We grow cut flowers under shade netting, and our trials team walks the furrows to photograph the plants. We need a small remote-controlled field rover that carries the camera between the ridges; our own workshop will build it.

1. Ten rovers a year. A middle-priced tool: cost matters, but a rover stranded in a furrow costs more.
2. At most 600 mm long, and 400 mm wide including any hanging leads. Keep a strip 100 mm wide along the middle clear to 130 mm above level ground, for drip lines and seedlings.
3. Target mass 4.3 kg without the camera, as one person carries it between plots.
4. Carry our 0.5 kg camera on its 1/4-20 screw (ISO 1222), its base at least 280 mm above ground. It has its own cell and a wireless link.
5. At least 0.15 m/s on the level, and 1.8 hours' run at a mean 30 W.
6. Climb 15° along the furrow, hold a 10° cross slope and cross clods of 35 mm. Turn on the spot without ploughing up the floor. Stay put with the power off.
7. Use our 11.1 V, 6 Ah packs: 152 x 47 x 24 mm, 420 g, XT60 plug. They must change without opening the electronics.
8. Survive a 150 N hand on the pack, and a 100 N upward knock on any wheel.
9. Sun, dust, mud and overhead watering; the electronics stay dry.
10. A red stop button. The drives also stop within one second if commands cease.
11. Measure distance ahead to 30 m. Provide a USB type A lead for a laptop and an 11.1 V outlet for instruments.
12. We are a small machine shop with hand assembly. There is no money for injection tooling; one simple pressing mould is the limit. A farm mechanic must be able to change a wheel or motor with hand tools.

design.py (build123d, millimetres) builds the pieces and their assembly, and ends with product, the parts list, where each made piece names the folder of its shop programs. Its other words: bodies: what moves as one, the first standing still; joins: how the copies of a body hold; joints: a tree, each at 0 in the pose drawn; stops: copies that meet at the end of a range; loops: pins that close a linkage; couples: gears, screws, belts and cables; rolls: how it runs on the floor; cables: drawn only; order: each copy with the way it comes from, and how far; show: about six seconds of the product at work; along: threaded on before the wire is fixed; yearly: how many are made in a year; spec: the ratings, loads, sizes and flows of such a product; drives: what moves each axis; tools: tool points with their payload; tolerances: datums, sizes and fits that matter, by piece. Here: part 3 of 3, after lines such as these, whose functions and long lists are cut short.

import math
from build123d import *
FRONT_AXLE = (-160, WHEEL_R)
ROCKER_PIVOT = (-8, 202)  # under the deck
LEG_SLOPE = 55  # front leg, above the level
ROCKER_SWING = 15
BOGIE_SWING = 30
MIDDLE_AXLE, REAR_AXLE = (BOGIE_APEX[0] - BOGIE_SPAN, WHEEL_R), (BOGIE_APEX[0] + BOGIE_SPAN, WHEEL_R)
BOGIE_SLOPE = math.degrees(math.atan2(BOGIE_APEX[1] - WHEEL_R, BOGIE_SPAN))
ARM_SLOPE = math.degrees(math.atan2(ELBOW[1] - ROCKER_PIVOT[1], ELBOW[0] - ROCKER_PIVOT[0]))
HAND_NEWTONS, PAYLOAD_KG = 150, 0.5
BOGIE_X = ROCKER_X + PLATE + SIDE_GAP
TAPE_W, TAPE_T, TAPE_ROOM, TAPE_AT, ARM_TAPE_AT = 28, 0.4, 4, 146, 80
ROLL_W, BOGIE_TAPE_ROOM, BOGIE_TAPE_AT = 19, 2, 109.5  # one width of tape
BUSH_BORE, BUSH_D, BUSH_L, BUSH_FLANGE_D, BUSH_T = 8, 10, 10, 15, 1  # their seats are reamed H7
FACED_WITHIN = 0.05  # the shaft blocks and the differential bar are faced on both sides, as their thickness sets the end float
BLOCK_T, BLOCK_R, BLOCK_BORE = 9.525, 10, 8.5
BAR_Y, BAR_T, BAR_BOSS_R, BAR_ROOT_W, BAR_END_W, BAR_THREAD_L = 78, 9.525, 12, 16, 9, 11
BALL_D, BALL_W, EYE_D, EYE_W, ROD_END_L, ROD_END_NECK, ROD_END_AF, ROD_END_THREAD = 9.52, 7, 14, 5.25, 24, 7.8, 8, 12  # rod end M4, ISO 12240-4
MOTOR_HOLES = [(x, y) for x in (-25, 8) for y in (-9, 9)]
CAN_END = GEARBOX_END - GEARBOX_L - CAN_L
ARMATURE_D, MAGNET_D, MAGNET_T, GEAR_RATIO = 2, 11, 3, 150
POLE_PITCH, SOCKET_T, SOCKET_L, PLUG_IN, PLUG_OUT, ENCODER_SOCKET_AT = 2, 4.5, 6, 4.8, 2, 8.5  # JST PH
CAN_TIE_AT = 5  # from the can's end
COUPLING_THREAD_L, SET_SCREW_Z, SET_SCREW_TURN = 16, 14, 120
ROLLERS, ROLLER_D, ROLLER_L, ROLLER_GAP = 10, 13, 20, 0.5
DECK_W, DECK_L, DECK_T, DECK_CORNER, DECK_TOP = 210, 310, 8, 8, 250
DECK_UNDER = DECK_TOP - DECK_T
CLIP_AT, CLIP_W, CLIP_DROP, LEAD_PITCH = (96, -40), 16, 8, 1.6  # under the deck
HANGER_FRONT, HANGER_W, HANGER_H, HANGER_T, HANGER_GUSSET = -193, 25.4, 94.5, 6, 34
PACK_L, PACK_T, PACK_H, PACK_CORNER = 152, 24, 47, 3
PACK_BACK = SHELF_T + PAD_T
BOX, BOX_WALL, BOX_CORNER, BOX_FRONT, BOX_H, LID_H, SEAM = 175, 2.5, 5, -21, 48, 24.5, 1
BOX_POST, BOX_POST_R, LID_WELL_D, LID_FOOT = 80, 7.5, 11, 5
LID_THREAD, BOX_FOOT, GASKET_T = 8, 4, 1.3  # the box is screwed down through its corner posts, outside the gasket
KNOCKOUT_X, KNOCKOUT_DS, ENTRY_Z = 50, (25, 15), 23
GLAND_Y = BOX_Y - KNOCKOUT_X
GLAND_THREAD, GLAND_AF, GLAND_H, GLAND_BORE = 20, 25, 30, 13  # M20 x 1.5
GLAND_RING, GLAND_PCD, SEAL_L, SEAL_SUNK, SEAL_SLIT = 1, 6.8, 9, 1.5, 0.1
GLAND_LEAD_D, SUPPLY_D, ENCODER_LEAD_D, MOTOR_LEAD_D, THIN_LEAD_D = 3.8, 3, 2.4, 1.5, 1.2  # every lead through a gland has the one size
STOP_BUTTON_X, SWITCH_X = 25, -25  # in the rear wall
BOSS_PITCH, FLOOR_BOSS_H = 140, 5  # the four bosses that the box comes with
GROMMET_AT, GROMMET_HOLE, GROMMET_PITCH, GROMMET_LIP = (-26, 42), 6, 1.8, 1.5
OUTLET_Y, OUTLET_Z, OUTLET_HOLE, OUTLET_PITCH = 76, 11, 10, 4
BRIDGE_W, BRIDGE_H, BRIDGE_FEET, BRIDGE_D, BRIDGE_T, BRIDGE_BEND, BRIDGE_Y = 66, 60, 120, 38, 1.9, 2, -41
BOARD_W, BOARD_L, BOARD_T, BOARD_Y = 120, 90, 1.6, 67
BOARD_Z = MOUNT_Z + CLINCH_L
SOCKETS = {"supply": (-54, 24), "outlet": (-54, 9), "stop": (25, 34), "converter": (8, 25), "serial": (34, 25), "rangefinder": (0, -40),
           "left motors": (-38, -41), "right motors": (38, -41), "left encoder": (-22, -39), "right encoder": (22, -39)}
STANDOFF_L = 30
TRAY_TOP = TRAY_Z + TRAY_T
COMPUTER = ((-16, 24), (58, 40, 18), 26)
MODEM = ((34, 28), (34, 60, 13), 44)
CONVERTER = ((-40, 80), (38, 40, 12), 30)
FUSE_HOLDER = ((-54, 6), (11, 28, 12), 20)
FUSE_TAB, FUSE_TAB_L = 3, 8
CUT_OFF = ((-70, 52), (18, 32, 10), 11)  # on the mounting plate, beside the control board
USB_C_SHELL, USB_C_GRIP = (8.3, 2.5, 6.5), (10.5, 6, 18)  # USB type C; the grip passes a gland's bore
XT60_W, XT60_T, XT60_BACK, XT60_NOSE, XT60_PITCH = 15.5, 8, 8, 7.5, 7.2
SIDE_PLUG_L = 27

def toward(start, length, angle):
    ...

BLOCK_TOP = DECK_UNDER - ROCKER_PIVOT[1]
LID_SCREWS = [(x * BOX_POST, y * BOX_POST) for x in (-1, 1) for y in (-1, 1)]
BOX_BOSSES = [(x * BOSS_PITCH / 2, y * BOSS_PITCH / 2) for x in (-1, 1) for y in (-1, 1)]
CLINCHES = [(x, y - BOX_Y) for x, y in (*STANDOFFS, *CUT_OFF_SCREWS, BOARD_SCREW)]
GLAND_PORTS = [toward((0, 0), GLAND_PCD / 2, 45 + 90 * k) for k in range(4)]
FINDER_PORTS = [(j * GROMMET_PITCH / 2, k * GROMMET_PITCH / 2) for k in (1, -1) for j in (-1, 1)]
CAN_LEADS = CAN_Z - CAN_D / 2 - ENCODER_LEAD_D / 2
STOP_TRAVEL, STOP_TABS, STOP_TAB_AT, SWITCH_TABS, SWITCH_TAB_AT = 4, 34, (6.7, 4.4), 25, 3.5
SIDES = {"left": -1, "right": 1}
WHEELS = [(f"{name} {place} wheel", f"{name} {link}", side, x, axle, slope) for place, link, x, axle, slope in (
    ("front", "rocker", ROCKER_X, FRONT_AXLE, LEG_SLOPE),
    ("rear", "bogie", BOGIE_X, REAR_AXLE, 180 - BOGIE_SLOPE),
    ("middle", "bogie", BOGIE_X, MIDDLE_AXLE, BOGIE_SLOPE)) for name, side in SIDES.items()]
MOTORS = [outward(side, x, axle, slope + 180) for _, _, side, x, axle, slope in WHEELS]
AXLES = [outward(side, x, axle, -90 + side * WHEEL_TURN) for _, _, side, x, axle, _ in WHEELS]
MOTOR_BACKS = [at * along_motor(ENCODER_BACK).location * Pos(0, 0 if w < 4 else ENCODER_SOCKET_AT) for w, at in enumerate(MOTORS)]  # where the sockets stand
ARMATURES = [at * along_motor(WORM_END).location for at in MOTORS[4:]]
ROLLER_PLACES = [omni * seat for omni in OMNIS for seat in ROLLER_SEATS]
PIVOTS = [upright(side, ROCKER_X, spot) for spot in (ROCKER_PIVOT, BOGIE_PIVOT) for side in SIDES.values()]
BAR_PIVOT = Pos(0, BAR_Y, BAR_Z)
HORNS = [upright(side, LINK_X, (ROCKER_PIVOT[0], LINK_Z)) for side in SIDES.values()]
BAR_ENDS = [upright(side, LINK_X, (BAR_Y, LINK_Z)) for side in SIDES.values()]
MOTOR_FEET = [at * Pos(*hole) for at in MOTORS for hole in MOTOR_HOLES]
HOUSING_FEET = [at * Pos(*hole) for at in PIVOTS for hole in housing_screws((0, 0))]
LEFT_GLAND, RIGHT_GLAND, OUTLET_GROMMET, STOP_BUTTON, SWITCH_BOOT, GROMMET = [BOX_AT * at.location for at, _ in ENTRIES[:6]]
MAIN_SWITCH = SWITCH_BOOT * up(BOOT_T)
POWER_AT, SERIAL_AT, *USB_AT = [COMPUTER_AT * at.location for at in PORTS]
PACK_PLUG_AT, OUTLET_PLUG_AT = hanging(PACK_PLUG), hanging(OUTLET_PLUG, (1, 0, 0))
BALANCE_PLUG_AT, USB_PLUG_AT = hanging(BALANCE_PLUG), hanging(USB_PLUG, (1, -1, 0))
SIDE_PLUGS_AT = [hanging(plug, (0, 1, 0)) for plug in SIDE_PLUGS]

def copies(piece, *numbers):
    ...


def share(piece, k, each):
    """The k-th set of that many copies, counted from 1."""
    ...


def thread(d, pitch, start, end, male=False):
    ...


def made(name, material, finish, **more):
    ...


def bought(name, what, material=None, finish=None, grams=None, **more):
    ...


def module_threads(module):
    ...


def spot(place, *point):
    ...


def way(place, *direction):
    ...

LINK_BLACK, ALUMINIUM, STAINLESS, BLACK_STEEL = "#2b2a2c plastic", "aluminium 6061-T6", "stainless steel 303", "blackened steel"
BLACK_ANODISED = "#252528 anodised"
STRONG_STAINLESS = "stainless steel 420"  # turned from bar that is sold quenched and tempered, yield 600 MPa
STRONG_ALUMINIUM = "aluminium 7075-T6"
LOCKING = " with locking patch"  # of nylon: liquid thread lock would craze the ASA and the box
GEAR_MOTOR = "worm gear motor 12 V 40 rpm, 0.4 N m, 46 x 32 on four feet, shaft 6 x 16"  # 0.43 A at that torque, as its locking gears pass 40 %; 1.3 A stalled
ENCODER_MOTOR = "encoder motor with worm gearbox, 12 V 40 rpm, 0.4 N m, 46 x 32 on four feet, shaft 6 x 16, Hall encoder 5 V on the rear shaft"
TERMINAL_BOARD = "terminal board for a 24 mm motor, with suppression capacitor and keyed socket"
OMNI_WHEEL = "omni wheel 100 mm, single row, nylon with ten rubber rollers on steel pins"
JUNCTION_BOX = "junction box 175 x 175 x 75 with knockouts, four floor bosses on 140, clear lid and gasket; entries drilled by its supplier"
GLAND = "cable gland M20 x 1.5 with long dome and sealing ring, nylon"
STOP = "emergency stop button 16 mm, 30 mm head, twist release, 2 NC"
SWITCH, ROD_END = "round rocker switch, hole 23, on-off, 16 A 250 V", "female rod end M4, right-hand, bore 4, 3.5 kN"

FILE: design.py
CABLE_TIE, RANGEFINDER = "black nylon cable tie, 2.5 wide", "laser rangefinder 5 V 0.7 W, time of flight to 40 m, I2C"
BATTERY_STRAP, XT60, USB = "hook-and-loop battery strap 30 x 250 with buckle", "XT60 connector pair 60 A", "USB plug, type A, moulded on its lead"
GEARBOX_THREADS = [thread(3, 0.5, (x, y, 0), (x, y, -5)) for x, y in MOTOR_HOLES]


def crimp_plug(name, poles, grams):
    return bought(name, f"keyed crimp plug, {poles} poles at 2 mm pitch, 2 A", "PA6", "white plastic", grams)


def flanged_screw(name, d, pitch, length, grams):
    return bought(name, f"flanged button head screw M{d} x {length} to ISO 7380-2, 10.9{LOCKING}", "steel", BLACK_STEEL, grams, threads=[thread(d, pitch, (0, 0, -2 * pitch), (0, 0, -length), True)])


PIECES = {
    **made("Deck", "ASA", "#aeb3b8 plastic"),
    **made("Battery hanger", ALUMINIUM, "aluminium"),
    **made("Battery shelf", "aluminium 6063-T6", "aluminium"),
    **made("Battery pad", "rubber EPDM", "black rubber"),
    **made("Shaft block", ALUMINIUM, BLACK_ANODISED),
    **made("Rocker shaft", STRONG_STAINLESS, "stainless steel"),
    **made("Left rocker", "ASA", LINK_BLACK),
    **made("Right rocker", "ASA", LINK_BLACK),
    **made("Left bogie", "ASA", LINK_BLACK),
    **made("Right bogie", "ASA", LINK_BLACK),
    **made("Leg doubler", "ASA", LINK_BLACK),
    **made("Differential bar", ALUMINIUM, BLACK_ANODISED),
    **made("Bearing housing", ALUMINIUM, BLACK_ANODISED),
    **made("Bogie stud", STRONG_STAINLESS, "stainless steel"),
    **made("Bar stud", STRONG_ALUMINIUM, BLACK_ANODISED),
    **made("Rocker stop pin", STRONG_STAINLESS, "stainless steel"),
    **made("Bogie stop pin", STRONG_STAINLESS, "stainless steel"),
    **made("Horn post", STRONG_ALUMINIUM, "aluminium"),
    **made("Link rod", STAINLESS, BLACK_STEEL),
    **made("Coupling", ALUMINIUM, "aluminium"),
    **made("Wheel hub", "PA12", "#d63a22 plastic"),
    **made("Lugged wheel", "PA12", "#4a4039 plastic"),
    **made("Lugged tyre", "rubber NR", "#37322d rubber"),
    **made("Mounting plate", "aluminium 5052-H32", "aluminium"),
    **made("Camera bridge", "steel DC01", "zinc steel"),
    **made("Module tray", "ASA", "#aeb3b8 plastic"),
    **made("Control board", "FR4", "green"),
    **bought("Gearbox", GEAR_MOTOR, "zinc alloy", "zinc alloy", 95, threads=GEARBOX_THREADS),
    **bought("Motor can", GEAR_MOTOR, "nickel steel", "zinc steel", 52),
    **bought("Motor tags", GEAR_MOTOR, "brass", "brass", 0.14),
    **bought("Output shaft", GEAR_MOTOR, "steel", "steel", 8.6),
    **bought("Terminal board", TERMINAL_BOARD, "FR4", "#27403a plastic", 0.5),
    **bought("Motor socket", TERMINAL_BOARD, "PA6", "white plastic", 0.15),
    **bought("Middle gearbox", ENCODER_MOTOR, "zinc alloy", "zinc alloy", 95, threads=GEARBOX_THREADS),
    **bought("Middle motor can", ENCODER_MOTOR, "nickel steel", "zinc steel", 50.5),
    **bought("Middle motor tags", ENCODER_MOTOR, "brass", "brass", 0.14),
    **bought("Middle output shaft", ENCODER_MOTOR, "steel", "steel", 8.6),
    **bought("Armature", ENCODER_MOTOR, "steel", "blackened steel", 2.8),
    **bought("Encoder board", ENCODER_MOTOR, "FR4", "#27403a plastic", 1.5),
    **bought("Encoder socket", ENCODER_MOTOR, "PA6", "white plastic", 0.4),
    **crimp_plug("Motor plug", 2, 0.15),
    **crimp_plug("Encoder plug", 6, 0.4),
    **crimp_plug("Power plug", 2, 0.15),
    **crimp_plug("Serial plug", 3, 0.2),
    **bought("Inner cheek", OMNI_WHEEL, "PA6", "#4a4039 plastic", 29),
    **bought("Outer cheek", OMNI_WHEEL, "PA6", "#4a4039 plastic", 29),
    **bought("Roller", OMNI_WHEEL, "rubber", "#5c5954 rubber", 2.5),
    **bought("Roller pin", OMNI_WHEEL, "stainless steel 304", "steel", 1.4),
    **bought("Cheek screw", OMNI_WHEEL, "steel", BLACK_STEEL, 0.8, threads=[thread(2.9, -1.06, (0, 0, 0), (0, 0, -9.5), True)]),
    **bought("Pivot bush", "flanged plain bush 8 x 10 x 10, flange 15, plastic", "filled pa6 with solid lubricant", "dark grey plastic", 0.55),
    **bought("Rod end", ROD_END, "steel", BLACK_STEEL, 8, threads=[thread(4, 0.7, (0, 0, -ROD_END_L), (0, 0, ROD_END_THREAD - ROD_END_L))]),
    **bought("Rod end ball", ROD_END, "bearing steel", "chrome", 2.5),
    **bought("Sleeve M3", "aluminium round spacer M3 x 6, plain, outside 5", "aluminium", "aluminium", 0.19),
    **bought("Sleeve M4", "aluminium round spacer M4 x 5, plain, outside 6", "aluminium", "aluminium", 0.19),
    **flanged_screw("Motor screw", 3, 0.5, 10, 0.8),

    **flanged_screw("Housing screw", 3, 0.5, 10, 0.8),
    **flanged_screw("Flange screw", 3, 0.5, 10, 0.8),
    **flanged_screw("Block screw", 4, 0.7, 12, 1.7),
    **bought("Battery", "lithium-polymer battery pack 3S 11.1 V 6000 mAh 50C with balance lead", "lithium polymer", "#b9b7bb plastic", 420),
    **bought("Strap", BATTERY_STRAP, "fabric", "#1d1d22 fabric", 8, flexible=True),
    **bought("Buckle", BATTERY_STRAP, "acetal", "black plastic", 3),
    **bought("Leg tape", "PVC insulating tape", "PVC", "black plastic", 1.2, flexible=True),
    **bought("Arm tape", "PVC insulating tape, short wrap", "PVC", "black plastic", 1.1, flexible=True),
    **bought("Rear leg tape", "PVC insulating tape, one width", "PVC", "black plastic", 0.8, flexible=True),
    **bought("Middle leg tape", "PVC insulating tape, one width, tight", "PVC", "black plastic", 0.8, flexible=True),
    **bought("Can tape", "PVC insulating tape, green", "PVC", "#a9cf86 plastic", 0.4, flexible=True),
    **bought("Box base", JUNCTION_BOX, "PC", "#cfd0d2 plastic", 215, threads=[thread(3, 0.5, (x, y, BOX_WALL + FLOOR_BOSS_H), (x, y, BOX_WALL - 1)) for x, y in BOX_BOSSES]
             + [thread(LID_THREAD, 2, (x, y, BOX_H), (x, y, BOX_H - 20)) for x, y in LID_SCREWS]),
    **bought("Box gasket", JUNCTION_BOX, "rubber EPDM", "black rubber", 2),
    **bought("Box lid", JUNCTION_BOX, "PC", "clear", 145),
    **bought("Lid screw", "lid screw for junction boxes, 8 x 21, nylon", "PA6", "#e4e4e2 plastic", 2.8, threads=[thread(LID_THREAD, 2, (0, 0, -LID_FOOT), (0, 0, -LID_FOOT - 2 * LID_THREAD), True)]),
    **bought("Gland", GLAND, "PA6", "black plastic", 11.5, threads=[thread(GLAND_THREAD, 1.5, (0, 0, GLAND_RING), (0, 0, GLAND_RING - 9), True)]),
    **bought("Gland nut", GLAND, "PA6", "black plastic", 2, threads=[thread(GLAND_THREAD, 1.5, (0, 0, 0), (0, 0, 5))]),
    **bought("Gland ring", GLAND, "rubber", "black rubber", 0.2),
    **bought("Gland seal", "slit multi-hole seal for an M20 gland, four leads of 3.8", "rubber", "black rubber", 0.9),
    **bought("Blanking pin", "blanking pin for a gland seal's spare hole", "PA6", "black plastic", 0.15),
    **bought("Rangefinder grommet", "closed rubber grommet for a 6 mm hole in a 2.5 mm panel", "rubber", "black rubber", 0.3),
    **bought("Outlet grommet", "closed rubber grommet for a 10 mm hole in a 2.5 mm panel", "rubber", "black rubber", 0.7),
    **bought("Rangefinder tie", CABLE_TIE, "PA6", "black plastic", 0.1),
    **bought("Can tie", CABLE_TIE, "PA6", "black plastic", 0.3),
    **bought("Outlet tie", CABLE_TIE, "PA6", "black plastic", 0.15),
    **bought("Cable clip", "self-adhesive flat cable clip 16 x 16, open at one side", "PA6", "black plastic", 0.9),
    **bought("Sealing washer", "sealing washer M3, 9 x 1.5, steel faced with EPDM", "stainless steel 304", "zinc steel", 0.4),
    **bought("Stop button body", STOP, "PA6", "black plastic", 5, threads=[thread(16, 1, (0, 0, -9.5), (0, 0, -0.5), True)]),
    **bought("Stop button head", STOP, "PA6", "red plastic", 6),
    **bought("Stop button nut", STOP, "PA6", "grey plastic", 1.5, threads=[thread(16, 1, (0, 0, -5.9), (0, 0, -2))]),
    **bought("Stop button contacts", STOP, "PA6", "grey plastic", 5),
    **bought("Main switch", SWITCH, "PA6", "black plastic", 6),
    **bought("Main switch rocker", SWITCH, "PC", "black plastic", 2.5),
    **bought("Switch boot", "clear silicone boot for a 23 mm round rocker switch", "silicone", "clear", 1),
    **bought("Rangefinder", RANGEFINDER, "PC-ABS", "black plastic", 20),
    **bought("Rangefinder lens", RANGEFINDER, "glass", "#5f98a3 plastic", 1),
    **bought("Computer", "single-board computer 5 V 4 W with wireless link and memory card, in its case", "aluminium", "#2c2d33 paint", 55, threads=module_threads(COMPUTER)),
    **bought("Radio modem", "radio modem 5 V 2 W, USB", "ABS", "white plastic", 28, threads=module_threads(MODEM)),
    **bought("Converter", "step-down converter module 9 to 13 V in, 5 V 5 A out", "FR4", "#2f6fb8 plastic", 22, threads=module_threads(CONVERTER)),
    **bought("Battery protection", "protection module for 3S lithium packs: cuts off under 9.6 V and over 20 A", "FR4", "green", 6),
    **bought("Fuse holder", "holder for a mini blade fuse, 20 A", "PA6", "#e6dcc4 plastic", 4, threads=module_threads(FUSE_HOLDER)),
    **bought("Fuse", "mini blade fuse 7.5 A 32 V", "PA6", "brown plastic", 0.5),
    **bought("Battery socket", XT60, "PA6", "#f0c040 plastic", 3.5),
    **bought("Supply plug", XT60, "PA6", "#f0c040 plastic", 3.5),
    **bought("Outlet socket", "XT60 cable socket 60 A", "PA6", "#f0c040 plastic", 3.5),
    **bought("Balance plug", "balance plug, 4 poles at 2.5 pitch", "PA6", "white plastic", 0.5),
    **bought("Side plug", "keyed in-line plug and socket, 10 poles, 3 A each", "PA6", "black plastic", 4),
    **bought("USB plug grip", USB, "PVC", "black plastic", 5.5),
    **bought("USB plug shell", USB, "stainless steel 304", "nickel", 1.3),
    **bought("Type C plug", "USB plug, type C, moulded on its lead", "PVC", "black plastic", 1.8),
    **bought("Standoff", "male-female hexagon standoff M3 x 30 + 6, 5.5 across flats, aluminium", "aluminium", "aluminium", 2.1,
             threads=[thread(3, 0.5, (0, 0, -0.75), (0, 0, -6), True), thread(3, 0.5, (0, 0, STANDOFF_L), (0, 0, STANDOFF_L - 6))]),
    **bought("Stud washer", "large or penny washer M5, 20 x 1.2, zinc steel", "mild steel", "zinc steel", 2.7),
    **bought("Post washer", "large or penny washer ISO7093 M4, 12 x 1, zinc steel", "mild steel", "zinc steel", 0.77),
    **bought("Horn washer", "large or penny washer M4, 16 x 1.2, zinc steel", "mild steel", "zinc steel", 1.75),
    **bought("Pivot cap", "large or penny washer ISO7093 M5, 15 x 1, zinc steel", "mild steel", "zinc steel", 1.2),
    **{name: {"bought": size, "finish": BLACK_STEEL} for name, size in {"Doubler screw": "ISO7380 M3x10", "Rangefinder screw": "ISO7380 M3x12", "Jam nut": "ISO4032 M4"}.items()},
    **{name: {"bought": size + LOCKING, "finish": "zinc steel"} for name, size in {
        "Hanger screw": "ISO7380 M4x12", "Post screw": "ISO7380 M4x8", "Stud screw": "ISO7380 M5x10", "Pivot screw": "ISO7380 M5x10",
        "Box screw": "ISO4762 M3x10", "Bar screw": "ISO4762 M4x16", "Wheel screw": "ISO4762 M4x25", "Middle wheel screw": "ISO4762 M4x20",
        "Shaft set screw": "ISO4026 M4x6", "Coupling set screw": "ISO4026 M3x4",
        "Tray screw": "ISO7380 M3x8", "Module screw": "ISO7380 M3x8", "Protection screw": "ISO7380 M3x6", "Plate screw": "ISO7380 M3x6", "Board screw": "ISO7380 M3x6"}.items()},
    **{name: {"bought": size, "finish": "zinc steel"} for name, size in {
        "Shelf screw": "ISO10642 M3x16", "Hub screw": "ISO7380 M3x30", "Bridge screw": "ISO7380 M3x16", "Horn screw": "ISO4762 M4x30", "Horn nut": "ISO10511 M4",
        "Hub nut": "ISO10511 M3", "Rangefinder nut": "ISO10511 M3", "Lock nut M3": "ISO10511 M3", "Washer M3": "ISO7089 M3", "Washer M4": "ISO7089 M4"}.items()},
    **{name: {"bought": size} for name, size in {"Block dowel": "ISO2338 4x10", "Hanger insert": "INSERT M4x5", "Box insert": "INSERT M3x6", "Clinch standoff": "STANDOFF M3x4"}.items()},
}


def motor_part(w, piece):
    """That part of wheel w's motor; the middle ones are another item."""
    return f"{piece}-{w}" if w <= 4 else f"Middle {piece.lower()}-{w - 4}"


def motor_case(w):
    return [motor_part(w, piece) for piece in ("Gearbox", "Motor can", "Motor tags")]


def motor_back(w):
    """Board, socket and plug."""
    return [f"{piece}-{w}" for piece in ("Terminal board", "Motor socket", "Motor plug")] if w <= 4 else [f"Encoder {piece}-{w - 4}" for piece in ("board", "socket", "plug")]


def drive_case(w):
    return motor_case(w) + motor_back(w) + share("Sleeve M3", w, 4) + share("Motor screw", w, 4)


def housing_sleeves(p):
    return share("Sleeve M3", len(MOTOR_FEET) // 3 + p, 3)


def housing_set(p):
    return [f"Bearing housing-{p}", *housing_sleeves(p), *share("Housing screw", p, 3), *share("Pivot bush", p, 2)]


def omni_body(w):
    return [f"Inner cheek-{w}", f"Outer cheek-{w}", *share("Cheek screw", w, 5)]


def wheel_screw(w):
    return f"Wheel screw-{w}" if w <= 4 else f"Middle wheel screw-{w - 4}"


def post_fixing(k):
    return [f"Post washer-{k}", f"Post screw-{k}"]


BODIES, JOINTS, JOINS, STOPS, LOOPS, COUPLES, DRIVES = {"body": ["Deck-1"]}, [], [], [], [], [], []
X_AXIS, Z_AXIS = [1, 0, 0], [0, 0, 1]
for k, (name, side) in enumerate(SIDES.items(), 1):
    plate, bogie_plate = f"{name.capitalize()} rocker-1", f"{name.capitalize()} bogie-1"
    BODIES[f"{name} rocker"] = [plate, f"Leg doubler-{k}", *share("Doubler screw", k, 2), f"Leg tape-{k}", f"Arm tape-{k}", *housing_set(k), *housing_set(k + 2),
                                *drive_case(k), f"Horn post-{k}", f"Rod end ball-{k}", f"Horn screw-{k}", f"Horn washer-{k}", f"Horn nut-{k}"]
    BODIES[f"{name} bogie"] = [bogie_plate, f"Bogie stop pin-{k}", *post_fixing(k + 2), f"Bogie stud-{k}", f"Stud screw-{k}", f"Stud washer-{k}", f"Pivot cap-{k + 2}", f"Pivot screw-{k + 2}",
                               *drive_case(k + 2), *drive_case(k + 4), f"Rear leg tape-{k}", f"Middle leg tape-{k}", f"Can tie-{k}"]
    BODIES[f"{name} armature"] = [f"Armature-{k}"]
    BODIES[f"{name} link"] = [f"Link rod-{k}", *copies("Rod end", k, k + 2), *copies("Jam nut", k, k + 2)]
    JOINTS += [
        {"name": f"{name} rocker", "type": "hinge", "on": "body", "moves": f"{name} rocker", "at": spot(PIVOTS[k - 1]), "axis": X_AXIS, "range": [-ROCKER_SWING, ROCKER_SWING], "holds_by": "load", "lifted": True},
        {"name": f"{name} bogie", "type": "hinge", "on": f"{name} rocker", "moves": f"{name} bogie", "at": spot(PIVOTS[k + 1]), "axis": X_AXIS, "range": [-BOGIE_SWING, BOGIE_SWING], "holds_by": "load", "lifted": True},
        {"name": f"{name} link", "type": "ball", "on": f"{name} rocker", "moves": f"{name} link", "at": spot(HORNS[k - 1]), "axis": X_AXIS},
        {"name": f"{name} armature", "type": "hinge", "on": f"{name} bogie", "moves": f"{name} armature", "at": spot(ARMATURES[k - 1]), "axis": way(ARMATURES[k - 1])}]
    COUPLES.append({"follows": f"{name} armature", "drive": f"{name} middle wheel", "ratio": side * GEAR_RATIO, "between": [f"Armature-{k}", f"Middle output shaft-{k}"], "unit": True})
    LOOPS.append({"between": [f"{name} link", "differential bar"], "type": "ball", "at": spot(BAR_ENDS[k - 1]), "axis": X_AXIS})
    for end in (-1, 1):
        STOPS += [{"joint": f"{name} rocker", "at": end * ROCKER_SWING, "between": [plate, f"Rocker stop pin-{k}"]},
                  {"joint": f"{name} bogie", "at": end * BOGIE_SWING, "between": [f"Bogie stop pin-{k}", plate]}]
    JOINS += [[f"Leg tape-{k}", plate, "glue"], [f"Arm tape-{k}", plate, "glue"], [f"Rear leg tape-{k}", bogie_plate, "glue"], [f"Middle leg tape-{k}", bogie_plate, "glue"],
              [f"Cable clip-{k}", "Deck-1", "glue"]]  # these are self-adhesive
    JOINS += [[f"Can tie-{k}", f"Middle motor can-{k}", "tie"], [f"Block dowel-{k}", f"Shaft block-{k}", "press"], [f"Lugged tyre-{k}", f"Lugged wheel-{k}", "glue"],
              [f"Gland seal-{k}", f"Gland-{k}", "press"]]
BODIES["right rocker"].append("Can tape-1")
BODIES["differential bar"] = ["Differential bar-1", "Pivot bush-9", *copies("Rod end ball", 3, 4), *copies("Bar screw", 1, 2)]
BODIES["stop button"], BODIES["main switch"] = ["Stop button head-1"], ["Main switch rocker-1"]
JOINTS += [
    {"name": "differential bar", "type": "hinge", "on": "body", "moves": "differential bar", "at": spot(BAR_PIVOT), "axis": Z_AXIS},
    {"name": "stop button", "type": "slide", "on": "body", "moves": "stop button", "at": spot(STOP_BUTTON), "axis": [0, -1, 0], "range": [0, STOP_TRAVEL]},
    {"name": "main switch", "type": "hinge", "on": "body", "moves": "main switch", "at": spot(MAIN_SWITCH), "axis": X_AXIS, "range": [0, 20]}]
JOINS += [[insert, "Deck-1", "press"] for insert in share("Hanger insert", 1, 4) + share("Box insert", 1, 4)]  # knurled, and melted in with a hot tip
JOINS += [["Strap-1", "Battery-1", "tie"], ["Strap-1", "Battery shelf-1", "tie"]]  # drawn tight through its buckle and closed by hook and loop
JOINS += [["Can tape-1", "Motor can-2", "glue"], ["Blanking pin-1", "Gland seal-2", "press"], *[[clinch_copy, "Mounting plate-1", "press"] for clinch_copy in share("Clinch standoff", 1, len(CLINCHES))]]
COMPUTER_PLUGS = ["Power plug-1", "Serial plug-1", *copies("Type C plug", 1, 2)]
JOINS += [["Fuse-1", "Fuse holder-1", "press"], *[[plug_copy, "Computer-1", "press"] for plug_copy in COMPUTER_PLUGS],
          *[[*motor_back(w)[1:], "press"] for w in range(1, 7)]]  # blades and pins stand in sprung contacts
JOINS += [[f"Terminal board-{w}", f"Motor tags-{w}", "solder"] for w in range(1, 5)]
JOINS += [["Main switch-1", "Box base-1", "snap"], ["Rangefinder grommet-1", "Box base-1", "snap"], ["Outlet grommet-1", "Box base-1", "snap"]]
JOINS += [[lens_copy, "Rangefinder-1", "glue"] for lens_copy in copies("Rangefinder lens", 1, 2)]  # it comes with its lenses fitted
JOINS += [[pad_copy, "Battery shelf-1", "glue"] for pad_copy in copies("Battery pad", 1, 2, 3)]
JOINS += [[f"Pivot bush-{b}", f"Bearing housing-{(b + 1) // 2}", "press"] for b in range(1, 9)] + [["Pivot bush-9", "Differential bar-1", "press"]]
# Drives, on the 11.1 V pack. With its payload the rover asks 0.08 N m of each wheel on soft level soil and 0.2 on a slope of 15 degrees, half of rated;
# the peak is what the bridges' current limit gives, and a front wheel needs 0.6 to lift its own load up a step. The worms lock without power.
TYRES = []
for w, (name, link, *_) in enumerate(WHEELS, 1):
    BODIES[name] = [motor_part(w, "Output shaft"), f"Coupling-{w}", *share("Coupling set screw", w, 2), wheel_screw(w), f"Washer M4-{w}"]
    JOINTS.append({"name": name, "type": "hinge", "on": link, "moves": name, "at": spot(AXLES[w - 1]), "axis": X_AXIS})
    DRIVES.append({"joint": name, "by": [motor_part(w, "Gearbox"), motor_part(w, "Output shaft")], "rated": 0.4, "peak": 0.8, "speed": 210})
    if w > 4:
        BODIES[name] += [f"Lugged wheel-{w - 4}", f"Lugged tyre-{w - 4}"]
        TYRES.append([name, f"Lugged tyre-{w - 4}"])
        continue
    BODIES[name] += [f"Wheel hub-{w}", *omni_body(w), *share("Hub screw", w, 4), *share("Hub nut", w, 4)]
    TYRES.append([name, *share("Roller", w, ROLLERS)])
    for r in range((w - 1) * ROLLERS + 1, w * ROLLERS + 1):
        BODIES[f"roller {r}"] = [f"Roller-{r}", f"Roller pin-{r}"]
        JOINTS.append({"name": f"roller {r}", "type": "hinge", "on": name, "moves": f"roller {r}", "at": spot(ROLLER_PLACES[r - 1]), "axis": way(ROLLER_PLACES[r - 1])})


def lead(d, finish, *points):
    """A cable through (body, place) or (body, place, direction); without a direction it runs smoothly on."""
    spots, through = [Vector(p[1]) for p in points], []
    for k, (body, _, *given) in enumerate(points):
        legs = [(b - a).normalized() for a, b in zip(spots[max(k - 1, 0):k + 1], spots[max(k - 1, 0) + 1:k + 2])]
        along = Vector(given[0]) if given else sum(legs, Vector())
        through.append([body, [round(v, 2) for v in spots[k]], [round(v, 3) for v in along.normalized()]])
    return {"d": d, "finish": finish, "through": through}


def on(body, *points, by=(0, 0, 0)):
    """Points of one body, each (x, y, z) or (x, y, z, direction), all shifted alike."""
    return [(body, Vector(p[:3]) + Vector(by), *p[3:]) for p in points]


def at_end(body, place, point, direction):
    return body, spot(place, *point), way(place, *direction)


def socket(name, direction, dx=0, dy=0):
    x, y = SOCKETS[name]
    return "body", (x + dx, BOARD_Y + y + dy, BOARD_Z + BOARD_T + (7 if direction[2] else 3)), direction


def through_gland(side, port, out=True):
    dy, dz = GLAND_PORTS[port]
    ends = [(side * x, GLAND_Y + dy, DECK_TOP + ENTRY_Z + dz, (side if out else -side, 0, 0)) for x in (BOX / 2 - 8, BOX / 2 + GLAND_H)]
    return on("body", *(ends if out else ends[::-1]))


def cut_off(end, dx):
    """A terminal at the front (-1) or rear (1) end of the protection module."""
    (x, y), (_, long, high), _ = CUT_OFF
    return "body", (x + dx, y + end * long / 2, BOARD_Z + high - 3), AFT


def switch_tab(k, direction):
    return at_end("body", MAIN_SWITCH, (0, k * SWITCH_TAB_AT, -SWITCH_TABS), direction)


def along(side, x, start, slope, length, across=0):
    """Beside a link that leaves start at that slope."""
    return (side * x, *toward(toward(start, length, slope), across, slope + 90))


RED, BLACK, WHITE, TEAL, YELLOW, ORANGE, BLUE = (f"{colour} rubber" for colour in ("#d8321e", "black", "#e8e6e2", "#2c6f6c", "#d9b84a", "#e08a35", "#2f4f8f"))
UP, DOWN, AFT, FORE, LEFT, RIGHT = (0, 0, 1), (0, 0, -1), (0, 1, 0), (0, -1, 0), (-1, 0, 0), (1, 0, 0)
PACK_TOP = DECK_UNDER - HANGER_H + PACK_BACK + PACK_H
POLE = XT60_PITCH / 2

# Rails
#   11.1 V pack (9.6 to 12.6 V, 6 Ah): XT60, left gland, 7.5 A fuse, main switch, supply terminal of the control board; 1.9 A when driving, 6.2 A with all six motors at their limit.
#     The return runs through the protection module, which cuts everything off under 9.6 V and over 20 A. The pack is charged off the rover, through its balance lead.
#   11.1 V motor rail: from the relay on the control board, whose 9 V coil runs through the stop button's first contact; 5.1 A at most.
#     Its capacitors are filled through 100 ohms from that contact, and the relay is closed only when the rail stands within 1 V of the pack.
#     The microcontroller drops the relay too: half a second after commands cease, at 10.2 V
#   11.1 V outlet: from the control board to the hanging XT60 socket, behind fuse, switch and protection.
#   11.1 V thin leads: converter, regulator and stop circuit lie behind a 2 A resettable fuse on the control board.
#   5 V 5 A: the converter, fed by the control board; for computer, modem and the USB lead, 1.7 A in all.
#   5 V 0.5 A: a regulator on the control board, for its microcontroller, the two encoders and the rangefinder, 0.2 A in all.
# Loads and inputs
#   Six gear motors: a DRV8876 each, which limits it to 0.85 A, twice rated, so that a jammed motor takes 7 W. The microcontroller reads each motor's current,
#     and stops the rover when one has stood at the limit for two seconds. One six-core cable (28 AWG) to each side plug, then a pair to each motor's plug.
#     The three bridges of a side share one direction line, so all six plugs are wired alike: red, the first output, on pole 1, and black on pole 2.
#     On both middle motors the encoder takes poles 3 to 6: 5 V, its two channels
#   Two encoders, on the middle motors: a four-core cable each, through the side plugs to the microcontroller. The worms lock, so there are no brakes.
#   Stop button: the first contact opens the relay's coil; the second switches all six bridges off, and the microcontroller reads it. Either one stops the drives.
#   Rangefinder: four cores to the control board, for 5 V and I2C. Modem and USB lead: to the computer, which has a serial lead to the microcontroller.
#     The lead's type A plug goes into a laptop. The plant camera has its own cell, and uses the computer's wireless link
#   Each gland takes round, sheathed leads, one to a hole; their inner plugs are 10.5 wide at most, and pass its bore of 13 before the slit seal goes in.
# Heat: the 8 W in the closed box leave through its walls and lid, about 20 K over the air.
FUSE_X, FUSE_Y = FUSE_HOLDER[0]
CABLES = [
    lead(4.5, RED, *on("body", (-72, -211, PACK_TOP, (-2, 1, 3)), (-94, -190, 222), (-116, -160, 241)), at_end("body", PACK_PLUG_AT, (POLE, 0, 0), UP)),
    lead(4.5, BLACK, *on("body", (-69, -203, PACK_TOP, (-2, 1, 3)), (-93, -172, 228), (-114, -151, 238)), at_end("body", PACK_PLUG_AT, (-POLE, 0, 0), UP)),
    lead(GLAND_LEAD_D, RED, at_end("body", PACK_PLUG_AT, (POLE, 0, 3 * XT60_BACK), UP), *on("body", (-164, -84, 255), (-169, -45, 260), (-163, -5, 268), (-143, 17, 274)),
         *through_gland(-1, 0, False), *on("body", (FUSE_X, FUSE_Y + FUSE_TAB, TRAY_TOP - FUSE_TAB_L, (1, -1, 3)))),
    lead(GLAND_LEAD_D, WHITE, at_end("body", PACK_PLUG_AT, (-POLE, 0, 3 * XT60_BACK), UP), *on("body", (-163, -84, 249), (-167, -45, 255), (-161, -4, 263), (-142, 17, 269)),
         *through_gland(-1, 3, False), cut_off(-1, 2.5)),
    lead(SUPPLY_D, WHITE, cut_off(1, 2.5), *on("body", (-68.5, 78, 268.5, AFT)), socket("supply", RIGHT, -4, -2.5)),
    lead(THIN_LEAD_D, RED, cut_off(1, -2.5), *on("body", (-73, 82, 271)), socket("supply", RIGHT, -4, 2.5)),
    lead(SUPPLY_D, RED, *on("body", (FUSE_X, FUSE_Y - FUSE_TAB, TRAY_TOP - FUSE_TAB_L, (3, 0, -1)), (-40, 18, 284), (-42, 46, 286), (-44, 80, 287), (-35, 107, 282)), switch_tab(1, UP)),
    lead(SUPPLY_D, RED, switch_tab(-1, DOWN), *on("body", (-37, 118, 268, LEFT), (-61, 121, 267), (-76, 107, 266, FORE)), socket("supply", RIGHT, -4, 2.5)),
    *[lead(SUPPLY_D, colour, socket("outlet", LEFT, -4, 2.5 * k),
           *on("body", (-80, OUTLET_Y, DECK_TOP + OUTLET_Z, LEFT), (-90, OUTLET_Y, DECK_TOP + OUTLET_Z, LEFT), (-111, 57, 255), (-136, 22, 250), (-156, 0, 243), by=(0, k * OUTLET_PITCH / 2, 0)),
           at_end("body", OUTLET_PLUG_AT, (-k * POLE, 0, 0), UP)) for k, colour in ((-1, RED), (1, BLACK))],
    *[lead(THIN_LEAD_D, colour, *on("body", (-PACK_L / 2, -209, 157, LEFT), (-95, -207, 155), (-108, -204, 145), by=(0, 1.3 * k, 0)), at_end("body", BALANCE_PLUG_AT, (2.5 * k, 0, 0), UP))
      for k, colour in ((-1.5, RED), (-0.5, BLACK), (0.5, BLACK), (1.5, BLACK))],
    *[lead(THIN_LEAD_D, BLACK, at_end("body", STOP_BUTTON, (-k * STOP_TAB_AT[0], row * STOP_TAB_AT[1], -STOP_TABS), DOWN),
           *on("body", (STOP_BUTTON_X + k * (4 - row), 107, 278 + row)), socket("stop", DOWN, k * (2.5 - 1.25 * row))) for row in (1, -1) for k in (-1, 1)],
    *[lead(1.6, colour, socket("converter", UP, 1.25 * k), *on("body", (7, 92, 300), (-8, 100, 313), (-30, 110, 311), by=(0, k, k / 2)), *on("body", (-40 + 2.5 * k, 99, TRAY_TOP + 9.5, FORE))) for k, colour in ((-1, RED), (1, BLACK))],
    *[lead(1.6, colour, *on("body", (-40 + 2.5 * k, 61, TRAY_TOP + 9.5, FORE)), at_end("body", POWER_AT, (-k * POLE_PITCH / 2, 0, PLUG_OUT), DOWN)) for k, colour in ((-1, RED), (1, WHITE))],
    lead(2, YELLOW, socket("serial", UP), *on("body", (36, 92, 300), (26, 86, 316), (0, 74, 316), (-18, 58, 310)), at_end("body", SERIAL_AT, (0, 0, PLUG_OUT), DOWN)),
    lead(2.5, WHITE, *on("body", (34, 58, TRAY_TOP + 7, AFT), (20, 74, 303, LEFT)), at_end("body", USB_AT[1], (0, 0, USB_C_GRIP[2]), DOWN)),
    *[lead(THIN_LEAD_D, colour, *on("body", (6, -32, 258, (1, -2, -2)), (11, -46, 253), (4, -60, 252.5), (-14, -64, 252.5), (-27, -54, 254), (-28, -44, 268), (-28, -38, 285), by=(0, 1.2 * k, 0.6 * k)),
           *on("body", (GROMMET_AT[0], BOX_FRONT - 2, DECK_TOP + GROMMET_AT[1], AFT), (GROMMET_AT[0], BOX_FRONT + 6, DECK_TOP + GROMMET_AT[1], AFT), by=(dx, 0, dz)),
           *on("body", (-24, -7, 285), (-10, 2, 272), by=(1.5 * k, 0, 0)), socket("rangefinder", AFT, 2.54 * (k - 0.5), -3))
      for k, ((dx, dz), colour) in enumerate(zip(FINDER_PORTS, (BLUE, RED, ORANGE, BLACK)), -1)],
    lead(GLAND_LEAD_D, BLACK, at_end("body", USB_AT[0], (0, 0, USB_C_GRIP[2]), UP), *on("body", (14, 82, 307, RIGHT), (48, 80, 306), (68, 62, 299), (63, 34, 282)), *through_gland(1, 0),
         *on("body", (136, 19, 265), (143, 19, 247), (160, 15, 236), (178, 12, 253), (161, 10, 271), (144, 8, 254), (147, 6, 234)), at_end("body", USB_PLUG_AT, (0, 0, 0), UP)),
]
for k, (name, side) in enumerate(SIDES.items()):
    rocker, bogie_body, plug = f"{name} rocker", f"{name} bogie", SIDE_PLUGS_AT[k]
    arches = [[(-134, 11, 274), (-146, -8, 276)], [(-136, 12, 283), (-152, -1, 279)]] if side < 0 else [[(132, 11, 261), (137, 17, 226)], [(137, 7, 261), (140, 21, 236), (135, 18, 219)]]
    for n, (colour, port, bend) in enumerate(((RED, "motors", (side * 51, 7, 267)), (BLACK, "encoder", (side * 38, 1, 271)))):
        CABLES.append(lead(GLAND_LEAD_D, colour, socket(f"{name} {port}", FORE, 0, -5), *on("body", (*bend, (side, 0, 0))), *through_gland(side, 2 - n),
                           *on("body", *arches[n]), at_end("body", plug, (5 * n - 2.5, 0, 0), UP)))

    def under_deck(row):
        return [at_end("body", plug, (1.2 * row, 0, SIDE_PLUG_L), UP),
                *on("body", *[(side * (CLIP_AT[0] + x), CLIP_AT[1], DECK_UNDER - CLIP_DROP, (-side, 0, 0)) for x in (CLIP_W / 2, -CLIP_W / 2 + 6)], by=(0, LEAD_PITCH * (row - 0.5), 0))]

    def down_arm(row):
        return [*on(rocker, (side * 78, -16, 219 + 1.8 * row), (side * 78, 14, 210 + 1.8 * row)),
                *on(rocker, *[(*along(side, 86, ROCKER_PIVOT, ARM_SLOPE, ARM_TAPE_AT + end * (TAPE_W / 2 + 2), 1.8 * row), (0, *toward((0, 0), 1, ARM_SLOPE))) for end in (-1, 1)])]

    def to_middle_motor(across, pole):
        """A slack loop to the tie on the can, and a service loop from there to the plug, in which the right side's leads take half a turn."""
        twist = across if side > 0 else 0
        leg = lambda x, s, aside=0: along(side, x, MIDDLE_AXLE, BOGIE_SLOPE, s, aside + across)
        up_leg, tie_x = (0, *toward((0, 0), 1, BOGIE_SLOPE)), BOGIE_X + CAN_LEADS
        return [*on(rocker, (side * 74, 86 + across, 141), (side * 62, 74 + across, 120)), *on(bogie_body, leg(58, 42, 22 - 2 * across), leg(66, 34 + across, 4 - across),
                *[(*leg(tie_x, s), up_leg) for s in (-CAN_END - CAN_TIE_AT - 4, -CAN_END - 2)], leg(63, 76), leg(59, 93), leg(70, 104 + 1.4 * twist, -twist), leg(81, 93, -2 * twist)),
                at_end(bogie_body, MOTOR_BACKS[k + 4], (pole * POLE_PITCH, 0, SOCKET_L + PLUG_OUT), DOWN)]

    for pole, colour in ((-1, RED), (1, BLACK)):
        plug_back = lambda w, body: at_end(body, MOTOR_BACKS[w], (pole * POLE_PITCH / 2, 0, SOCKET_L + PLUG_OUT), DOWN)
        leg = lambda x, s, across=0: along(side, x, FRONT_AXLE, LEG_SLOPE, s, across + 0.8 * pole)
        rear_leg = lambda x, s, across=0: along(side, x, REAR_AXLE, 180 - BOGIE_SLOPE, s, across - 0.8 * pole)
        slack = [leg(74, 108, -10)] if side < 0 else [leg(81, 118, 10), leg(88, 128, 24), (108, -86, 186 + pole), (126, -78, 186 + pole), (136 + pole, -74, 170), (120, -72, 158 - pole), leg(96, 126, -24), leg(78 + pole, 104, -14 - 0.8 * pole)]
        taped = [(*rear_leg(BOGIE_X - 1, BOGIE_TAPE_AT + end * (ROLL_W / 2 + 1)), (0, *toward((0, 0), 1, -BOGIE_SLOPE))) for end in (1, -1)]
        half_turn = [rear_leg(96 + 1.2 * pole, 87, 0.8 * pole)] if side < 0 else []
        CABLES += [
            lead(MOTOR_LEAD_D, colour, *under_deck(-2.5 + pole / 2), *on(rocker, leg(79, 208), leg(79, 188), leg(86, 170), leg(86, 162), leg(86, 130), *slack), plug_back(k, rocker)),
            lead(MOTOR_LEAD_D, colour, *under_deck(-0.5 + pole / 2), *down_arm(-1.5 + pole / 2), *to_middle_motor(-1.2 + 0.8 * pole, pole / 2 - 2)),
            lead(MOTOR_LEAD_D, colour, *under_deck(3.5 + pole / 2), *down_arm(2.5 + pole / 2), *on(rocker, (side * 68, 96, 150 + pole), (side * 44, 116, 152 + pole)),
                 *on(bogie_body, (side * 52, 143, 158 + pole), rear_leg(86, 138, -8), *taped, *half_turn), plug_back(k + 2, bogie_body))]
    CABLES.append(lead(ENCODER_LEAD_D, TEAL, *under_deck(1.5), *down_arm(0.5), *to_middle_motor(1.7, 1)))


def put(names, source=None, travel=40, **more):
    return {"put": [names] if isinstance(names, str) else list(names), **({"from": list(source), "travel": travel} if source else {}), **more}


def group(name, *steps):
    return {"group": name, "steps": list(steps)}


def housing_steps(p):
    out, back = way(PIVOTS[p - 1]), way(PIVOTS[p - 1], *DOWN)
    return [group(f"housing {p}", put(f"Bearing housing-{p}"), put(f"Pivot bush-{2 * p - 1}", back, 12), put(f"Pivot bush-{2 * p}", out, 12)),
            put(f"@housing {p}", back, 20), put(housing_sleeves(p), out, 12), put(share("Housing screw", p, 3), out, 20)]


def motor_steps(w):
    out, back = way(MOTORS[w - 1]), way(MOTORS[w - 1], *DOWN)
    unit, board = motor_case(w) + [motor_part(w, "Output shaft")], motor_back(w)[:2]
    motor = [put(unit + board + [f"Armature-{w - 4}"], back, 25)] if w > 4 else [group(f"motor {w}", put(unit), put(board, way(MOTOR_BACKS[w - 1]), 10)), put(f"@motor {w}", back, 25)]
    return motor + [put(share("Sleeve M3", w, 4), out, 12), put(share("Motor screw", w, 4), out, 20)]


def wheel_steps(w):
    axle = AXLES[w - 1]
    out, back = way(axle), way(axle, *DOWN)
    steps = [put(f"Coupling-{w}", out, 20), put(f"Coupling set screw-{2 * w - 1}", way(axle, *RIGHT), 8), put(f"Coupling set screw-{2 * w}", way(axle, *toward((0, 0), 1, SET_SCREW_TURN), 0), 8)]
    if w > 4:
        steps += [group(f"wheel {w}", put(f"Lugged wheel-{w - 4}"), put(f"Lugged tyre-{w - 4}", out, 30)), put(f"@wheel {w}", out, 30)]
    else:
        steps += [group(f"wheel {w}", put(omni_body(w) + share("Roller", w, ROLLERS) + share("Roller pin", w, ROLLERS)),
                        put(f"Wheel hub-{w}", back, 10), put(share("Hub screw", w, 4), out, 35), put(share("Hub nut", w, 4), back, 10)), put(f"@wheel {w}", out, 25)]
    return steps + [put(f"Washer M4-{w}", out, 10), put(wheel_screw(w), out, 30)]


def post_steps(name, k, source):
    back = [-v for v in source]
    return [put(name, source, 15), put(f"Post washer-{k}", back, 5), put(f"Post screw-{k}", back, 10)]


def side_steps(k, name, side):
    out, back = (side, 0, 0), (-side, 0, 0)
    return [
        group(f"{name} rocker", put(f"{name.capitalize()} rocker-1"), *housing_steps(k), *housing_steps(k + 2),
              put(f"Leg doubler-{k}", out, 10), put(share("Doubler screw", k, 2), out, 15), *motor_steps(k),
              group(f"{name} link", put(f"Link rod-{k}"), put(f"Jam nut-{k}", FORE, 15), put(f"Jam nut-{k + 2}", AFT, 15),
                    put([f"Rod end-{k}", f"Rod end ball-{k}"], FORE, 12), put([f"Rod end-{k + 2}", f"Rod end ball-{k + 2}"], AFT, 12)),
              put(f"Horn post-{k}", out, 15), put(f"@{name} link", out, 15), put(f"Horn screw-{k}", out, 35), put(f"Horn washer-{k}", back, 12), put(f"Horn nut-{k}", back, 12),
              group(f"{name} bogie", put(f"{name.capitalize()} bogie-1"), *post_steps(f"Bogie stop pin-{k}", k + 2, back), put(f"Bogie stud-{k}", back, 15),
                    put(f"Stud washer-{k}", out, 5), put(f"Stud screw-{k}", out, 15), *motor_steps(k + 2), *motor_steps(k + 4)),
              put(f"@{name} bogie", out, 55), put(f"Pivot cap-{k + 2}", back, 5), put(f"Pivot screw-{k + 2}", back, 15)),
        put(f"@{name} rocker", out, 50), put(f"Pivot cap-{k}", out, 10), put(f"Pivot screw-{k}", out, 15), put(f"Bar screw-{k}", out, 20),
        *wheel_steps(k), *wheel_steps(k + 2), *wheel_steps(k + 4)]


# A bogie comes off by its centre screw once its plugs are drawn and its tie and tape are cut; a rocker, with its leads, once the side plug is parted,
# the leads are slipped out of their clip, and the bar's screw is out.
ORDER = [
    put("Deck-1"), put(share("Hanger insert", 1, 4), DOWN, 10), put(share("Box insert", 1, 4), UP, 10), put(copies("Cable clip", 1, 2), DOWN, 10),
    group("axle", put("Rocker shaft-1"), put("Shaft block-1", LEFT, 45), put("Shaft block-2", RIGHT, 45), put(copies("Shaft set screw", 1, 2), FORE, 10),
          put(copies("Block dowel", 1, 2), UP, 10), *post_steps("Rocker stop pin-1", 1, LEFT), *post_steps("Rocker stop pin-2", 2, RIGHT)),
    put("@axle", DOWN, 20), put(share("Sleeve M4", 1, 4), UP, 10), put(share("Block screw", 1, 4), UP, 20),
    put("Bar stud-1", DOWN, 15), put(share("Sleeve M3", len(MOTOR_FEET + HOUSING_FEET) // 4 + 1, 4), UP, 10), put(share("Flange screw", 1, 4), UP, 15),
    group("bar", put("Differential bar-1"), put("Pivot bush-9", DOWN, 12)), put("@bar", DOWN, 20), put("Pivot cap-5", DOWN, 5), put("Pivot screw-5", DOWN, 15),
    group("box", put("Box base-1"), put("Gland ring-1", LEFT, 5), put("Gland ring-2", RIGHT, 5), put("Gland-1", LEFT, 15), put("Gland-2", RIGHT, 15),
          put("Gland nut-1", RIGHT, 10), put("Gland nut-2", LEFT, 10), put("Outlet grommet-1", LEFT, 10), put("Rangefinder grommet-1", FORE, 10),
          group("plate", put("Mounting plate-1"), put(share("Clinch standoff", 1, len(CLINCHES)), DOWN, 8)), put("@plate", UP, 50), put(share("Plate screw", 1, 4), UP, 50),
          group("switch", put(["Main switch-1", "Main switch rocker-1"]), put("Switch boot-1", AFT, 10)), put("@switch", AFT, 30),
          put(["Stop button body-1", "Stop button head-1"], AFT, 15), put("Stop button nut-1", FORE, 12), put("Stop button contacts-1", FORE, 10),
          put(["Rangefinder-1", *copies("Rangefinder lens", 1, 2)], FORE, 10), put(copies("Rangefinder screw", 1, 2), FORE, 15),
          put(copies("Sealing washer", 1, 2), AFT, 10), put(copies("Rangefinder nut", 1, 2), AFT, 10)),
    put("@box", UP, 20), put(share("Box screw", 1, 4), UP, 60),
    put("Camera bridge-1", UP, 50), put(copies("Bridge screw", 1, 2), UP, 20), put(copies("Washer M3", 3, 4), DOWN, 10), put(copies("Lock nut M3", 3, 4), DOWN, 10),
    put("Battery hanger-1", DOWN, 15), put(copies("Washer M4", *range(7, 11)), DOWN, 5), put(share("Hanger screw", 1, 4), DOWN, 15),
    put("Battery shelf-1", FORE, 15), put(copies("Shelf screw", 1, 2), FORE, 40), put(copies("Washer M3", 1, 2), AFT, 10), put(copies("Lock nut M3", 1, 2), AFT, 10),
    *[step for k, (name, side) in enumerate(SIDES.items(), 1) for step in side_steps(k, name, side)],
    put("Battery protection-1", UP, 50), put(copies("Protection screw", 1, 2), UP, 50), put("Control board-1", UP, 50), put("Board screw-1", UP, 50), put(share("Standoff", 1, 4), UP, 50),
    put(["Outlet tie-1", "Rangefinder tie-1"], in_place="tied"),
    group("tray", put("Module tray-1"), put(["Computer-1", "Radio modem-1", "Converter-1", "Fuse holder-1"], UP, 15), put(share("Module screw", 1, 8), DOWN, 12), put("Fuse-1", UP, 10)),
    put("@tray", UP, 30), put(share("Tray screw", 1, 4), UP, 25), put(COMPUTER_PLUGS, AFT, 8),
    put(copies("Side plug", 1, 2), UP, 20), put("Outlet socket-1", LEFT, 20), put("Supply plug-1", LEFT, 20), put(["USB plug grip-1", "USB plug shell-1"], RIGHT, 20),
    put("Gland seal-1", LEFT, 12), put("Gland seal-2", RIGHT, 12), put("Blanking pin-1", RIGHT, 12),
    *[put(motor_back(w)[2], way(MOTOR_BACKS[w - 1]), 6) for w in range(1, 7)], put(copies("Can tie", 1, 2), in_place="tied"),
    put([*[f"{place} tape-{k}" for place in ("Leg", "Arm", "Rear leg", "Middle leg") for k in (1, 2)], "Can tape-1"], in_place="wound"),
    put("Box gasket-1", UP, 25), put("Box lid-1", UP, 25), put(share("Lid screw", 1, 4), UP, 45),
    put(copies("Battery pad", 1, 2, 3), FORE, 30), put("Battery-1", FORE, 30), put("Strap-1", in_place="wound"),

    # the buckle comes sewn to its strap, and these two plugs on the pack's leads
    put("Buckle-1", FORE, 10), put("Balance plug-1", FORE, 20), put("Battery socket-1", way(PACK_PLUG_AT, *DOWN), 12),
]

CLODS = [(-9, 9, -9), (4, -20, 4), (9, -9, 9), (-4, 4, -20), (0, 16, 16), (0, 0, 0)]

product = {
    "name": "Six-wheel furrow rover",
    "yearly": 10,
    "pieces": PIECES,
    "bodies": BODIES,
    "joins": JOINS,
    "joints": JOINTS,
    "stops": STOPS,
    "loops": LOOPS,
    "couples": COUPLES,
    "drives": DRIVES,
    "rolls": {"along": list(FORE), "wheels": TYRES},
    "tools": [{"on": "Camera bridge-1", "at": [0, BRIDGE_Y, DECK_TOP + BRIDGE_H], "payload_kg": PAYLOAD_KG}],
    "tolerances": {"Shaft block": {"datums": [[0, BLOCK_R, 0], [BLOCK_BORE / 2, 0, BLOCK_T / 2], [0, BLOCK_TOP, BLOCK_T / 8]], "features": [{"at": [0, BLOCK_R, BLOCK_T], "place": FACED_WITHIN}]},
                   "Differential bar": {"datums": [[BAR_BOSS_R, 0, 0], [BUSH_D / 2, 0, BAR_T / 2]], "features": [{"at": [BAR_BOSS_R, 0, BAR_T], "place": FACED_WITHIN}]}},
    "cables": CABLES,
    "order": ORDER,
    "show": [{"move": {"roll": 160}, "seconds": 0.8, "steady": True},
             *[{"move": {"roll": 160 * (k + 2), "left rocker": rocker, "left bogie": left, "right bogie": right}, "seconds": 0.8, "steady": True}
               for k, (rocker, left, right) in enumerate(CLODS)]],
    "spec": {"grams": 4300,
             "size": [540, 350, 325], "volts": 11.1, "watts": 30, "run_hours": 1.8,
             "loads": [{"on": "Battery shelf-1", "newtons": HAND_NEWTONS, "way": list(DOWN)}]},
}
